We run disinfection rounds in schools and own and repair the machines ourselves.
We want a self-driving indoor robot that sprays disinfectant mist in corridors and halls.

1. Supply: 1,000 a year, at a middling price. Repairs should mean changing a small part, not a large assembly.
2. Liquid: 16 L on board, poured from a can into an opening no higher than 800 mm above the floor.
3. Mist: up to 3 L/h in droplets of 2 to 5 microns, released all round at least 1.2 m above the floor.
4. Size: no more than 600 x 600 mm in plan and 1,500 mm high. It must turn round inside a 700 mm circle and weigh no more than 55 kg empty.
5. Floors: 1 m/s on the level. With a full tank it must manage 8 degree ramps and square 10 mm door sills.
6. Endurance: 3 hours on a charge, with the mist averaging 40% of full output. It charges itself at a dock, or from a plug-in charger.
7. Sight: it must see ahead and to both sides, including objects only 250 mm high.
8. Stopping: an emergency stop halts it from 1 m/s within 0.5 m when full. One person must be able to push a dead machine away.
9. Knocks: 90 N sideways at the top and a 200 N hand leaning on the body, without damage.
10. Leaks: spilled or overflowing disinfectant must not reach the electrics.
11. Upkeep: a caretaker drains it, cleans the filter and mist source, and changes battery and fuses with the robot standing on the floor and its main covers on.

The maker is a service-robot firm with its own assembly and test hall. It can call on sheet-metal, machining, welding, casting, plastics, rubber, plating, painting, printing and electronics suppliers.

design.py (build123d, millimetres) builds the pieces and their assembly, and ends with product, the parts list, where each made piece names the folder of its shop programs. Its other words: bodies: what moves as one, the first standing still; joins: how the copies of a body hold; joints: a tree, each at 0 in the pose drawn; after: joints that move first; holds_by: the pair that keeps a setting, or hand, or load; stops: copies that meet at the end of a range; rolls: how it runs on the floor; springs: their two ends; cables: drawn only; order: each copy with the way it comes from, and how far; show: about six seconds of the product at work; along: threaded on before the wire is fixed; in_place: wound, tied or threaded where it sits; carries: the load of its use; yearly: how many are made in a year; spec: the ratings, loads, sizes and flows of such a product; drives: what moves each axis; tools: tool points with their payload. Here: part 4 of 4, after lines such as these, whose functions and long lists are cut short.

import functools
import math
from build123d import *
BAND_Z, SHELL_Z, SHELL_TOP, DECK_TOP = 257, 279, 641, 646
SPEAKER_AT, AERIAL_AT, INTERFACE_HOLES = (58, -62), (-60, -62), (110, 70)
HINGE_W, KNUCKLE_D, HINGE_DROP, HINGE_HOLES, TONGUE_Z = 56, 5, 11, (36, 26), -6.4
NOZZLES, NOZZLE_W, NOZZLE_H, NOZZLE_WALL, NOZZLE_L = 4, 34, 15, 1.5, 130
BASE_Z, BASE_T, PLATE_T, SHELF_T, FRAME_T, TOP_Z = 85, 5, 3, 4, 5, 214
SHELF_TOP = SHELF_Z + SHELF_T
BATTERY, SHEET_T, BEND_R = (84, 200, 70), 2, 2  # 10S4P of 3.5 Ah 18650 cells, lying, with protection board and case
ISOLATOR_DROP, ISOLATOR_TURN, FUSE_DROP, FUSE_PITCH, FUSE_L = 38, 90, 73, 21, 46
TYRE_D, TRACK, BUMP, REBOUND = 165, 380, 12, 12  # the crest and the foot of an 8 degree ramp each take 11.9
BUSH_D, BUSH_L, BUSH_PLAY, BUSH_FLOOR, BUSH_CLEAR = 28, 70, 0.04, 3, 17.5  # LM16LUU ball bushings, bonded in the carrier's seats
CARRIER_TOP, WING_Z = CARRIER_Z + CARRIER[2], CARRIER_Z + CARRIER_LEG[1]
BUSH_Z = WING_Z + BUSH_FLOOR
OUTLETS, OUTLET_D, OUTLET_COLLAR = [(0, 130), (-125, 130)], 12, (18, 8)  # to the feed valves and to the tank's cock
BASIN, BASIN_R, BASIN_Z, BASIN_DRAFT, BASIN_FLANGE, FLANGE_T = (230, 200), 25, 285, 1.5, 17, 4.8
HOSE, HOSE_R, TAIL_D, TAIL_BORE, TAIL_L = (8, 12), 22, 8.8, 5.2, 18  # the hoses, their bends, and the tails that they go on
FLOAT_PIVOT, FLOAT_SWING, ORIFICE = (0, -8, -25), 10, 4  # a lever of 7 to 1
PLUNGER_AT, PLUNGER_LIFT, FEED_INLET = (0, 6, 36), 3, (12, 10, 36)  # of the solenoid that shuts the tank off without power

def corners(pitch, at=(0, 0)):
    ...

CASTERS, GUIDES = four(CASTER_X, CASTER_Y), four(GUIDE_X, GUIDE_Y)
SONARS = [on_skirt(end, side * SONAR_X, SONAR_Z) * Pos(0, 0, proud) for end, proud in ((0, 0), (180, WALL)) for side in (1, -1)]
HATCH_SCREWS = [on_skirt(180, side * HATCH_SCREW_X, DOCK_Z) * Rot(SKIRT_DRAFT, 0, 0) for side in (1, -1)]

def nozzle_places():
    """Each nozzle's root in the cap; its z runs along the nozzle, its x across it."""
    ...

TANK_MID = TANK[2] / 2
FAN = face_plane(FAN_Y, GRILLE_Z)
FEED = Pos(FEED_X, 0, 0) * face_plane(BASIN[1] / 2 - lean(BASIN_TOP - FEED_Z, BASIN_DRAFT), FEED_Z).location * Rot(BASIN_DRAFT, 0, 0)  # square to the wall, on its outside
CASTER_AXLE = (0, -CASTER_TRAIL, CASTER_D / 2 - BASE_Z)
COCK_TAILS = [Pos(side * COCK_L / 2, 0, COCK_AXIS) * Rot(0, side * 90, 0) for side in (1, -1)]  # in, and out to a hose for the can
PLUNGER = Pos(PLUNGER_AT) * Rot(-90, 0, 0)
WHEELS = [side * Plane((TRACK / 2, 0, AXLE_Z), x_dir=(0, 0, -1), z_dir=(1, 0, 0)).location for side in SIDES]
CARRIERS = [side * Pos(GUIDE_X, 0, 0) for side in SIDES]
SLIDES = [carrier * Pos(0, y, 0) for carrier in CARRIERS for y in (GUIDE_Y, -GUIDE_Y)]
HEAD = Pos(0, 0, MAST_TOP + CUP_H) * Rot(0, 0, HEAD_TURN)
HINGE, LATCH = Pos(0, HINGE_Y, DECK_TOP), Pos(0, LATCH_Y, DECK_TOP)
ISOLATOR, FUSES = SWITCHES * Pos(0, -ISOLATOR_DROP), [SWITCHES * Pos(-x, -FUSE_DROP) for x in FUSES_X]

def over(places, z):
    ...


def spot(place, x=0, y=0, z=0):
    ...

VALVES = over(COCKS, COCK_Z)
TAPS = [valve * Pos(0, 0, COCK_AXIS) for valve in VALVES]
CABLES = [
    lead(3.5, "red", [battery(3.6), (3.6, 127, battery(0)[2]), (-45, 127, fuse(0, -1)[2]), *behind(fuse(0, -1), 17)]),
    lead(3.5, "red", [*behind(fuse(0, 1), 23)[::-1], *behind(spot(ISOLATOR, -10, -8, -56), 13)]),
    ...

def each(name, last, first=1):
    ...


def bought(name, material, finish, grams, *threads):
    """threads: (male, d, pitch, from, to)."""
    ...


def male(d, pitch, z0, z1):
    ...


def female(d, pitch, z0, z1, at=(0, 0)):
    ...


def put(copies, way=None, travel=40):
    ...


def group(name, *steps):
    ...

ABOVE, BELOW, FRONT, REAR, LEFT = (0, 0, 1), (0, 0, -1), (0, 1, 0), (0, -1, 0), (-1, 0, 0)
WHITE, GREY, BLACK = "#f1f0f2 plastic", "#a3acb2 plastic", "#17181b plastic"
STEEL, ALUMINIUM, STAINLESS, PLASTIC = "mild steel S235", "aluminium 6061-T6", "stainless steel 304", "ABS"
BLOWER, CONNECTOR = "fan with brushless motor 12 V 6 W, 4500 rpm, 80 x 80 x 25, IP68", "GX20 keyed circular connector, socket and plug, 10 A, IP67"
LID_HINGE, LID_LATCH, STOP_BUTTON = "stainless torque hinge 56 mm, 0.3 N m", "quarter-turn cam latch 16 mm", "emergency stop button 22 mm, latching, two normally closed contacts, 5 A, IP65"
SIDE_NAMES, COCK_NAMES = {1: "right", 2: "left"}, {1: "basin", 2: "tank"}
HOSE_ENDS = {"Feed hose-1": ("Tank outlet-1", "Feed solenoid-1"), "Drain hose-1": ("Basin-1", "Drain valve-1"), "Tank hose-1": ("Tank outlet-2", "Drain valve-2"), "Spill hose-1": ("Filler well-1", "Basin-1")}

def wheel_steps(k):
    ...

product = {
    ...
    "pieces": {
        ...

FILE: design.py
        "Level switch": bought("float level switch M8, 50 V 0.5 A, with gasket", "PP", WHITE, 10, male(8, 1.25, -15, 0)),
        "Level nut": bought("panel nut M8", "PP", WHITE, 1, female(8, 1.25, 0, 4)),
        "Fan frame": bought(BLOWER, "PBT-GF30", BLACK, 62),
        "Fan rotor": bought(BLOWER, "PBT-GF30", BLACK, 26),
        "Air filter": bought("open-cell filter pad 110 x 80 x 8", "foam", "#8d9094 foam", 2),
        "Tank plug": bought("hollow vented tank plug 44 mm with pull ring", "rubber EPDM", "blue rubber", 13),
        "Deck leaf": bought(LID_HINGE, STAINLESS, "#4a4d52 paint", 16),
        "Lid leaf": bought(LID_HINGE, STAINLESS, "#4a4d52 paint", 15),
        "Latch housing": bought(LID_LATCH, "zinc", "chrome", 24, male(16, 1, -6, 0)),
        "Latch barrel": bought(LID_LATCH, "zinc", BLACK, 14, female(4, 0.7, TONGUE_Z - SHEET_T, 0)),
        "Latch nut": bought("panel nut M16 x 1", "brass", "nickel", 3, female(16, 1, 0, 3)),
        "Touch screen": bought("7 inch touch screen 1024 x 600, 5 V 3 W", "glass", "#0c0f14 plastic", 240, *[female(3, 0.5, -16, -10, at) for at in corners(INTERFACE_HOLES)]),
        "Interface board": bought("interface computer 12 V 4 W, quad-core 1.2 GHz, wireless", "FR4", "#1f5a9c plastic", 70),
        "Stop switch": bought(STOP_BUTTON, "PA6", "yellow plastic", 26, male(22, 1, -14, 0)),
        "Stop knob": bought(STOP_BUTTON, "PA6", "#c81e1e plastic", 12),
        "Stop nut": bought("panel nut M22 x 1", "PA6", BLACK, 2, female(22, 1, 0, 5)),
        "Speaker": bought("speaker 40 mm, 8 ohm 2 W, with adhesive ring", "steel", BLACK, 22),
        "Mast seal": {"bought": "ORING 90x2.5", "material": "rubber EPDM"},
        "Collar screw": {"bought": "ISO7380 M4x10", "material": "stainless steel 316", "finish": "stainless steel"},
        **{name: {"bought": standard, "material": STAINLESS, "finish": "stainless steel"} for name, standard in {
            "Basin screw": "ISO7380 M4x12", "Basin washer": "ISO7089 M4", "Element screw": "TAPPING 3.5x9.5", "Fan screw": "TAPPING 3.5x38",
            "Cock screw": "ISO7380 M3x6", "Foot screw": "ISO7380 M3x5", "Drip screw": "ISO7380 M3x5"}.items()},
        # Screws in metal carry a threadlocking patch. The clamp screws are tightened to 2.8 N m: the flat then holds 43 N m.
        **{name: {"bought": standard} for standard, names in {
            "ISO7380 M6x16": ["Chassis screw", "Slot screw", "Body screw"],
            "ISO7380 M5x10": ["Caster screw", "Skirt screw"],
            "ISO7380 M4x10": ["Rim screw"],
            "ISO7380 M4x8": ["Unit screw"],
            "ISO7380 M4x6": ["Guard screw", "Strap screw", "Tongue screw"],
            "ISO7380 M3x6": ["Board screw", "Hall screw", "Lidar screw", "Interface screw", "Liner screw", "Band screw", "Driver screw"],
            "ISO7380 M3x5": ["Bracket screw"],
            "ISO4762 M6x20": ["Clamp screw"],
            "ISO4762 M4x12": ["Cover screw"],
            "ISO7089 M6": ["Contact washer"],
            "ISO4035 M6": ["Thin nut"],
            "ISO4032 M6": ["Contact nut"],
            "TAPPING 2.9x9.5": ["Camera screw", "Hinge screw", "Screen screw"],
            "TAPPING 3.5x13": ["Deck screw"],
        }.items() for name in names},
    },
    "bodies": {
        "frame": ["Base plate-1"],
        **{f"{side} carrier": [*(f"{name}-{k}" for name in ("Carrier", "Clamp plate", "Axle", "Key", "Circlip", "Lead boot", "Stator", "Winding", "Hall board", "Hub bearing inner", "Cover bearing inner")),
                               *each("Bush", 2 * k, 2 * k - 1), *each("Hall screw", 2 * k, 2 * k - 1), *each("Clamp screw", 4 * k, 4 * k - 3)] for k, side in SIDE_NAMES.items()},
        **{f"{side} rotor": [*(f"{name}-{k}" for name in ("Hub", "Magnet ring", "Rim", "Tyre", "Side cover", "Lip seal", "Encoder ring", "Hub bearing outer", "Cover bearing outer")),
                             *each("Cover screw", 6 * k, 6 * k - 5), *each("Rim screw", 6 * k, 6 * k - 5)] for k, side in SIDE_NAMES.items()},
        **{f"fork {k}": [f"Caster fork-{k}"] for k in range(1, 5)},
        **{f"roller {k}": [f"Caster wheel-{k}"] for k in range(1, 5)},
        "impeller": ["Fan rotor-1"],
        "float": ["Float lever-1"],
        "plunger": ["Feed plunger-1"],
        **{f"{name} tap": [f"Drain tap-{k}"] for k, name in COCK_NAMES.items()},
        "knob": ["Isolator knob-1"],
        "lid": ["Filler lid-1", "Lid leaf-1", "Hinge screw-3", "Hinge screw-4", "Latch housing-1", "Latch nut-1"],
        "cam": ["Latch barrel-1", "Latch tongue-1", "Tongue screw-1"],
    },
    "joins": [
        *[[f"{a}-{k}", f"{b}-{k}", how] for k in SIDE_NAMES for a, b, how in (
            ("Circlip", "Axle", "snap"), ("Lead boot", "Axle", "press"), ("Cover bearing inner", "Axle", "glue"),
            ("Hub bearing outer", "Hub", "press"), ("Cover bearing outer", "Side cover", "press"), ("Lip seal", "Side cover", "press"),
            ("Magnet ring", "Hub", "glue"), ("Encoder ring", "Side cover", "glue"), ("Tyre", "Rim", "glue"))],
        *[[f"Bush-{k}", f"Carrier-{(k + 1) // 2}", "glue"] for k in range(1, 5)],  # they cure on two posts at the plates' pitch
        *[[f"{name}-{k}", f"Guide post-{k}", "press"] for k in range(1, 5) for name in ("Rebound buffer", "Bump sleeve")],
        *[[sonar, wall, "glue"] for sonar, wall in zip(each("Sonar", 4), ("Skirt-1", "Skirt-1", "Dock panel-1", "Dock panel-1"))],
        *[[insert, "Skirt-1", "press"] for insert in each("Hatch insert", 2)],
        *[[nozzle, "Head cap-1", "glue"] for nozzle in each("Nozzle", NOZZLES)],  # solvent cement
        *[[name, end, "press"] for name, ends in HOSE_ENDS.items() for end in ends],
        *[[f"Hose clip-{2 * k - end}", name, "clamp"] for k, name in enumerate(HOSE_ENDS, 1) for end in (1, 0)],
        ["Overflow pipe-1", "Slot liner-1", "glue"], *[["Overflow pipe-1", name, "press"] for name in ("Hose grommet-1", "Drain gasket-1")],
        *[[name, "Slot liner-1", "press"] for name in each("Turret grommet", 2)],
        *[[holder, "Top plate-1", "glue"] for holder in each("Lead holder", 2)],
        *[[name, wall, "snap"] for name, wall in (("Cable grommet-1", "Top plate-1"), ("Cable grommet-2", "Top plate-1"), ("Hose grommet-1", "Top plate-1"), ("Probe grommet-1", "Tank-1"),
                                                   ("Turret grommet-1", "Body plate-1"), ("Turret grommet-2", "Body plate-1"), ("Filter frame-1", "Air duct-1"))],
        ["Head cap-1", "Head cup-1", "glue"], ["Head cup-1", "Mast-1", "glue"], ["Skirt trim-1", "Skirt-1", "glue"],
        ["Mast-1", "Mast seal-1", "press"], ["Mast seal-1", "Collar-1", "press"],  # the mast is pushed in by hand, and stays by its weight and the O-ring's friction
        ["Power switch-1", "Port pocket-1", "press"],  # it snaps in by its own clips
        ["Port pocket-1", "Skirt-1", "glue"], ["Console-1", "Upper shell-1", "glue"],  # solvent-bonded flanges
        ["Aerial-1", "Console-1", "glue"], ["Speaker-1", "Console-1", "glue"], ["LED strip-1", "Light band-1", "glue"],
        ["Inertial unit-1", "Battery strap-1", "glue"], ["Battery pad-1", "Battery strap-1", "glue"], ["Console socket-1", "Body plate-1", "glue"],
        ["Level probe-1", "Probe grommet-1", "press"], ["Air filter-1", "Filter frame-1", "press"], ["Basin plug-1", "Basin-1", "press"],
        ["Riser gasket-1", "Basin lid-1", "press"], ["Riser gasket-2", "Collar-1", "press"],  # stretched over the spigots
        *[[name, "Tank-1", "weld"] for name in each("Tank outlet", 2)],  # spin-welded
        ["Filler well-1", "Tank-1", "weld"],  # a hot-gas seam round the neck
        ["Well gasket-1", "Deck-1", "glue"], ["Tank plug-1", "Tank-1", "press"],
    ],
    "joints": [
        *[joint for k, side in SIDE_NAMES.items() for joint in (
            {"name": f"{side} suspension", "type": "slide", "on": "frame", "moves": f"{side} carrier", "at": spot(CARRIERS[k - 1], z=BUSH_Z + BUSH_L / 2), "axis": ABOVE, "range": [-REBOUND, BUMP]},
            {"name": f"{side} wheel", "type": "hinge", "on": f"{side} carrier", "moves": f"{side} rotor", "at": spot(WHEELS[k - 1]), "axis": [-1, 0, 0]})],
        *[joint for k, place in enumerate(over(CASTERS, BASE_Z), 1) for joint in (
            {"name": f"swivel {k}", "type": "hinge", "on": "frame", "moves": f"fork {k}", "at": spot(place, z=-13), "axis": ABOVE},
            {"name": f"caster {k}", "type": "hinge", "on": f"fork {k}", "moves": f"roller {k}", "at": spot(place, *CASTER_AXLE), "axis": [-1, 0, 0]})],
        {"name": "fan", "type": "hinge", "on": "frame", "moves": "impeller", "at": spot(FAN.location, z=12), "axis": FRONT},
        {"name": "feed valve", "type": "hinge", "on": "frame", "moves": "float", "at": spot(FEED, *FLOAT_PIVOT), "axis": [-1, 0, 0], "range": [0, FLOAT_SWING], "holds_by": "load"},
        {"name": "shut-off", "type": "slide", "on": "frame", "moves": "plunger", "at": spot(FEED * PLUNGER, z=16), "axis": tuple(Plane(FEED * PLUNGER).z_dir), "range": [0, PLUNGER_LIFT]},
        *[{"name": f"{name} cock", "type": "hinge", "on": "frame", "moves": f"{name} tap", "at": spot(TAPS[k - 1]), "axis": ABOVE, "range": [0, 90]} for k, name in COCK_NAMES.items()],
        {"name": "isolator", "type": "hinge", "on": "frame", "moves": "knob", "at": spot(ISOLATOR), "axis": REAR, "range": [0, ISOLATOR_TURN], "holds_by": ["Isolator-1", "Isolator knob-1"]},
        {"name": "lid", "type": "hinge", "on": "frame", "moves": "lid", "at": spot(HINGE), "axis": [-1, 0, 0], "range": [0, 100], "after": {"latch": 90}, "holds_by": ["Deck leaf-1", "Lid leaf-1"]},
        {"name": "latch", "type": "hinge", "on": "lid", "moves": "cam", "at": spot(LATCH), "axis": ABOVE, "range": [0, 90]},
    ],
    "stops": [
        *[stop for k, side in SIDE_NAMES.items() for stop in (
            {"joint": f"{side} suspension", "at": BUMP, "between": [f"Bush-{2 * k - 1}", f"Bump sleeve-{2 * k - 1}"]},
            {"joint": f"{side} suspension", "at": -REBOUND, "between": [f"Carrier-{k}", f"Rebound buffer-{2 * k - 1}"]})],
        *[{"joint": "feed valve", "at": end, "between": ["Float lever-1", "Float valve-1"]} for end in (0, FLOAT_SWING)],
        *[{"joint": "shut-off", "at": end, "between": ["Feed plunger-1", "Feed solenoid-1"]} for end in (0, PLUNGER_LIFT)],
        {"joint": "lid", "at": 0, "between": ["Filler lid-1", "Deck-1"]},
    ],
    "springs": [{"copy": f"Spring-{k}", "from": ["frame", spot(slide, z=TOP_Z)], "to": [f"{SIDE_NAMES[(k + 1) // 2]} carrier", spot(slide, z=CARRIER_TOP)]} for k, slide in enumerate(SLIDES, 1)],
    "drives": [
        *[{"joint": f"{side} wheel", "by": [f"Stator-{k}", f"Magnet ring-{k}"], "rated": 5, "peak": 12, "speed": 700, "brake": False} for k, side in SIDE_NAMES.items()],
        {"joint": "fan", "by": ["Fan frame-1", "Fan rotor-1"], "rated": 0.009, "peak": 0.015, "speed": 27000, "brake": False},
        {"joint": "shut-off", "by": ["Feed solenoid-1", "Feed plunger-1"], "rated": 2, "peak": 4, "speed": 150, "brake": False},
    ],
    "tools": [{"on": "Tank-1", "at": [0, 0, SHELF_TOP + TANK_MID], "payload_kg": 16}],
    "rolls": {"along": FRONT, "wheels": [*[[f"{side} wheel", f"Tyre-{k}"] for k, side in SIDE_NAMES.items()], *[[f"caster {k}", f"Caster wheel-{k}"] for k in range(1, 5)]]},
    "carries": [{"on": ["Tank-1"], "newtons": 160}],
    "cables": CABLES,
    "order": [
        *wheel_steps(1), *wheel_steps(2),
        put("Base plate-1"),
        put(each("Guide post", 4) + each("Frame post", 4), ABOVE, 10), put(each("Guide washer", 4), BELOW, 10), put(each("Chassis screw", 8), BELOW, 20), put(each("Rebound buffer", 4), ABOVE, 130),
        put("@right drive", ABOVE, 220), put("@left drive", ABOVE, 220), put(each("Bump sleeve", 4), ABOVE, 70), put(each("Spring", 4), ABOVE, 80),
        put(each("Wheel guard", 2), ABOVE, 130), put(each("Guard screw", 4), ABOVE, 10),
        group("strap", put("Battery strap-1"), put("Battery pad-1", BELOW), put("Inertial unit-1", ABOVE, 10)),
        put("@strap", ABOVE, 130), put(each("Strap screw", 4), ABOVE, 15),
        put(each("Spacer", 12), ABOVE, 10), put(["Power board-1", "Controller board-1", "Brake board-1"], ABOVE, 120), put(each("Board screw", 12), ABOVE, 10),
        put(["Wheel driver-1", "Navigation computer-1"], ABOVE, 130), put(each("Unit screw", 8), ABOVE, 10),
        # The skirt goes on with the chassis on a stand and open, so that its leads are plugged from above.
        group("port", put("Port pocket-1"), put(["Start button-1", "Charging socket-1", "Power switch-1"], REAR, 45), put(each("Port nut", 2), FRONT, 30)),
        group("skirt", put("Skirt-1"), {"put": ["@port"], "path": [[0, 15, 0], [0, 0, 90]]},
              *[{"put": [name], "path": [list(Plane(place).z_dir * -15), [0, 0, 100]]} for name, place in zip(each("Sonar", 2) + each("Hatch insert", 2), SONARS[:2] + HATCH_SCREWS)], put("Skirt trim-1", ABOVE, 10)),
        put("@skirt", BELOW, 230), put(each("Skirt screw", 7), BELOW, 55),
        *[put([f"Caster plate-{k}", f"Caster fork-{k}", f"Caster wheel-{k}"], BELOW, 60) for k in range(1, 5)],
        put(each("Caster screw", 16), BELOW, 95),
        group("switches", put("Switch bracket-1"), put("Isolator-1", REAR, 15), put("Isolator nut-1", FRONT, 15), put("Isolator knob-1", FRONT, 30),
              put(["Main fuse-1", "Mist fuse-1", "Drive fuse-1"], FRONT, 50), put(each("Fuse nut", 3), REAR, 50)),
        group("top", put("Top plate-1"), put(each("Slot post", 4), ABOVE, 10), put(each("Slot screw", 4), BELOW, 20), put(["Lidar bracket-1", "@switches"], BELOW, 10), put(each("Bracket screw", 6), BELOW, 10),
              put("Lidar-1", ABOVE, 60), put(each("Lidar screw", 4), BELOW, 10), put([*each("Cable grommet", 2), "Hose grommet-1"], ABOVE, 10), put(each("Lead holder", 2), BELOW, 10)),
        put("@top", ABOVE, 130), put(each("Guide washer", 8, 5), ABOVE, 10), put(each("Chassis screw", 16, 9), ABOVE, 20),
        # The sockets come with their leads, which are plugged through the liner's hand hole before the body covers it.
        group("liner", put("Slot liner-1"), put(each("Socket gasket", 2), ABOVE, 10), put(each("Body socket", 2), ABOVE, 20), put(each("Socket nut", 2), BELOW, 50)),
        put("@liner", ABOVE, 80), put(each("Liner screw", 4), ABOVE, 10), put("Overflow pipe-1", ABOVE, 260), put("Drain gasket-1", ABOVE, 15),
        group("body", put("Body plate-1"), put(each("Body post", 4), ABOVE, 10), put(each("Body screw", 4), BELOW, 20), put(each("Turret grommet", 2), ABOVE, 10),
              put("Light band-1", ABOVE, 180), put("LED strip-1", ABOVE, 180), put(each("Band screw", 8), ABOVE, 10),
              put(each("Spacer", 16, 13), ABOVE, 10), put("Mist driver-1", ABOVE), put(each("Driver screw", 4), ABOVE, 10), put("Drip hood-1", ABOVE, 130), put(each("Drip screw", 4), ABOVE, 10), put(["Console socket-1", "Console plug-1"], ABOVE)),
        put("@body", ABOVE, 60), put(each("Slot screw", 8, 5), ABOVE, 20), put(each("Body plug", 2), ABOVE, 20),
        group("atomizer", put("Basin-1"), put(each("Element seal", 6), BELOW, 25), put(each("Piezo element", 6), BELOW, 25), put("Element clamp-1", BELOW, 15), put(each("Element screw", 12), BELOW, 15),
              {"put": ["Float valve-1", "Float lever-1"], "path": [list(Plane(FEED).z_dir * -20), [0, 0, 150]]}, put("Feed nut-1", tuple(Plane(FEED).z_dir), 20),
              put(each("Piezo disc", 6), ABOVE, 150), put(each("Disc ring", 6), ABOVE, 150), put("Level switch-1", ABOVE, 160), put("Level nut-1", BELOW, 15),
              put(["Fan frame-1", "Fan rotor-1"], REAR, 15), put("Air duct-1", REAR, 10), put(each("Fan screw", 4), REAR, 140),
              put("Basin gasket-1", ABOVE, 10), put("Basin lid-1", ABOVE, 95)),
        group("shelf", put("Shelf-1"), put(each("Body post", 8, 5), ABOVE, 10), put(each("Body screw", 12, 9), BELOW, 20),
              put("@atomizer", BELOW, 30), put(each("Basin washer", 8), BELOW, 160), put(each("Basin screw", 8), BELOW, 170),
              put("Feed washer-1", tuple(Plane(FEED).z_dir), 10), put(["Feed solenoid-1", "Feed plunger-1", "Union nut-1"], tuple(Plane(FEED).z_dir), 20)),
        put("@shelf", ABOVE, 180), put(each("Body screw", 8, 5), ABOVE, 20), put("Riser gasket-1", ABOVE, 180),
        group("cocks", put("Cock bracket-1"), *[put([f"Drain valve-{k}", f"Drain tap-{k}"], ABOVE, 10) for k in COCK_NAMES], put(each("Cock screw", 4), BELOW, 10)),
        {"put": ["Drain hose-1"], "path": [[-20, 0, 0], [0, 0, 10], [-130, 0, 0]]}, {"put": ["@cocks"], "path": [[-18, 0, 0], [0, 0, 30], [-90, 0, 0]]}, {"put": each("Foot screw", 4), "path": [[0, 0, 35], [-90, 0, 0]]},
        group("tank", put("Tank-1"), put(each("Tank outlet", 2), BELOW, 10), put("Filler well-1", ABOVE, 30), put("Tank plug-1", ABOVE, 40),
              put("Probe grommet-1", ABOVE, 10), put("Level probe-1", ABOVE, 170)),
        put("@tank", ABOVE, 290), put("Riser gasket-2", ABOVE, 30), put("Top frame-1", ABOVE, 30), put(each("Body screw", 16, 13), ABOVE, 20),
        # Every hose end is pushed on in the open, before the hood, and its clip is closed afterwards.
        *[{"put": [f"{name} hose-1"], "in_place": "threaded"} for name in ("Feed", "Tank", "Spill")], {"put": each("Hose clip", 8), "in_place": "opened"},
        group("lid", put("Filler lid-1"), put(["Latch housing-1", "Latch barrel-1"], ABOVE, 20), put("Latch nut-1", BELOW, 15)),
        group("deck", put("Deck-1"), put("Well gasket-1", BELOW), put("@lid", ABOVE, 20), put(["Deck leaf-1", "Lid leaf-1"], BELOW, 25), put(each("Hinge screw", 4), BELOW, 15),
              put("Latch tongue-1", BELOW, 10), put("Tongue screw-1", BELOW, 10), put(["Stop switch-1", "Stop knob-1"], ABOVE, 45), put("Stop nut-1", BELOW)),
        group("console", put("Console-1"), put(["Touch screen-1", "Speaker-1", "Aerial-1"], REAR, 30), put(each("Screen screw", 4), REAR, 15),
              put("Interface board-1", REAR, 15), put(each("Interface screw", 4), REAR, 10)),
        group("hood", put("Upper shell-1"), {"put": ["@console"], "path": [[0, -70, 0], [0, 0, -340]]}, put("@deck", ABOVE, 45), put(each("Deck screw", 8), BELOW, 20)),
        put("@hood", ABOVE, 370),
        # What follows, up to the collar, is undone by hand with the robot on the floor: the door for cocks, discs and filter, the dock panel for isolator, fuses and battery.
        group("filter", put("Filter frame-1"), put("Air filter-1", REAR, 15)),
        put("@filter", LEFT, 310), put("Basin plug-1", LEFT, 150), put(each("Door standoff", 2), LEFT, 90), put("Service door-1", LEFT, 40), put(each("Door screw", 2), LEFT, 20),
        group("drawer", put("Battery tray-1"), put("Battery-1", ABOVE, 30)),
        put("@drawer", FRONT, 360), {"put": ["Tray screw-1"], "path": [[0, 0, 35], [0, 70, 0]]},
        group("dock", put("Dock panel-1"), put(each("Dock contact", 2), FRONT, 20), *[put(each(name, 2), REAR, 20) for name in ("Contact washer", "Thin nut", "Ring terminal", "Contact nut")],
              put("Camera-1", REAR, 20), put(each("Camera screw", 2), REAR, 15), *[put(f"Sonar-{k}", tuple(-Plane(SONARS[k - 1]).z_dir), 20) for k in (3, 4)]),
        put("@dock", FRONT, 40), *[put(f"Hatch screw-{k}", tuple(Plane(place).z_dir), 20) for k, place in enumerate(HATCH_SCREWS, 1)],
        group("collar", put("Collar-1"), put("Mast seal-1", ABOVE, 20)),
        put("@collar", ABOVE, 65), put("Collar ring-1", ABOVE, 65), put(each("Collar screw", 4), ABOVE, 65),
        group("head", put("Head cap-1"), *[put(f"Nozzle-{k}", tuple(Plane(HEAD * place).z_dir), 30) for k, place in enumerate(nozzle_places(), 1)]),
        group("mast", put("Mast-1"), put("Head cup-1", ABOVE, 30), put("@head", ABOVE, 10)),
        put("@mast", ABOVE, 65),
    ],
    "show": [
        {"move": {"latch": 90}, "seconds": 0.4}, {"move": {"lid": 100}, "seconds": 0.7}, {"move": {"lid": 0}, "seconds": 0.7}, {"move": {"latch": 0}, "seconds": 0.3},
        {"light": True, "seconds": 0.2}, {"move": {"shut-off": PLUNGER_LIFT}, "seconds": 0.1}, {"move": {"feed valve": FLOAT_SWING}, "seconds": 0.2},
        {"move": {"roll": 600, "fan": 3600}, "seconds": 2.2},
        {"move": {"right suspension": 6, "left suspension": 6}, "seconds": 0.2}, {"move": {"right suspension": 0, "left suspension": 0}, "seconds": 0.2},
        {"move": {f"swivel {k}": 180 for k in range(1, 5)}, "seconds": 0.4},
        {"move": {"roll": 0, "fan": 7200}, "seconds": 2},
    ],
    "spec": {"size": [500, 540, 1300], "grams": 43000, "volts": 37, "watts": 120, "run_hours": 3,
             "loads": [{"on": "Head cap-1", "newtons": 90, "way": FRONT}, {"on": "Deck-1", "newtons": 200, "way": BELOW, "at": [150, -60, DECK_TOP]}],  # a knock (a steady 18 N lifts the empty robot's casters, 56 tips it); a leaning hand
             "flows": [*[{"of": "water", "bar": 0.03, "in": [*OUTLETS[0], SHELF_TOP + 20], "out": [0, -30, BASIN_Z + 20], "open": {"shut-off": PLUNGER_LIFT, "feed valve": 0}, "shut": shut, "bore": 2}
                         for shut in ({"shut-off": 0, "feed valve": 0}, {"shut-off": PLUNGER_LIFT, "feed valve": FLOAT_SWING})],
                       {"of": "water", "bar": 0.04, "in": [*OUTLETS[1], SHELF_TOP + 20], "out": spot(VALVES[1] * COCK_TAILS[1], z=TAIL_L - 3), "open": {"tank cock": 90}, "shut": {"tank cock": 0}, "bore": 4},
                       {"of": "air", "bar": 0.001, "in": spot(FAN.location, z=-8), "out": spot(HEAD * nozzle_places()[0], z=NOZZLE_L - 3), "bore": 10}]},
}
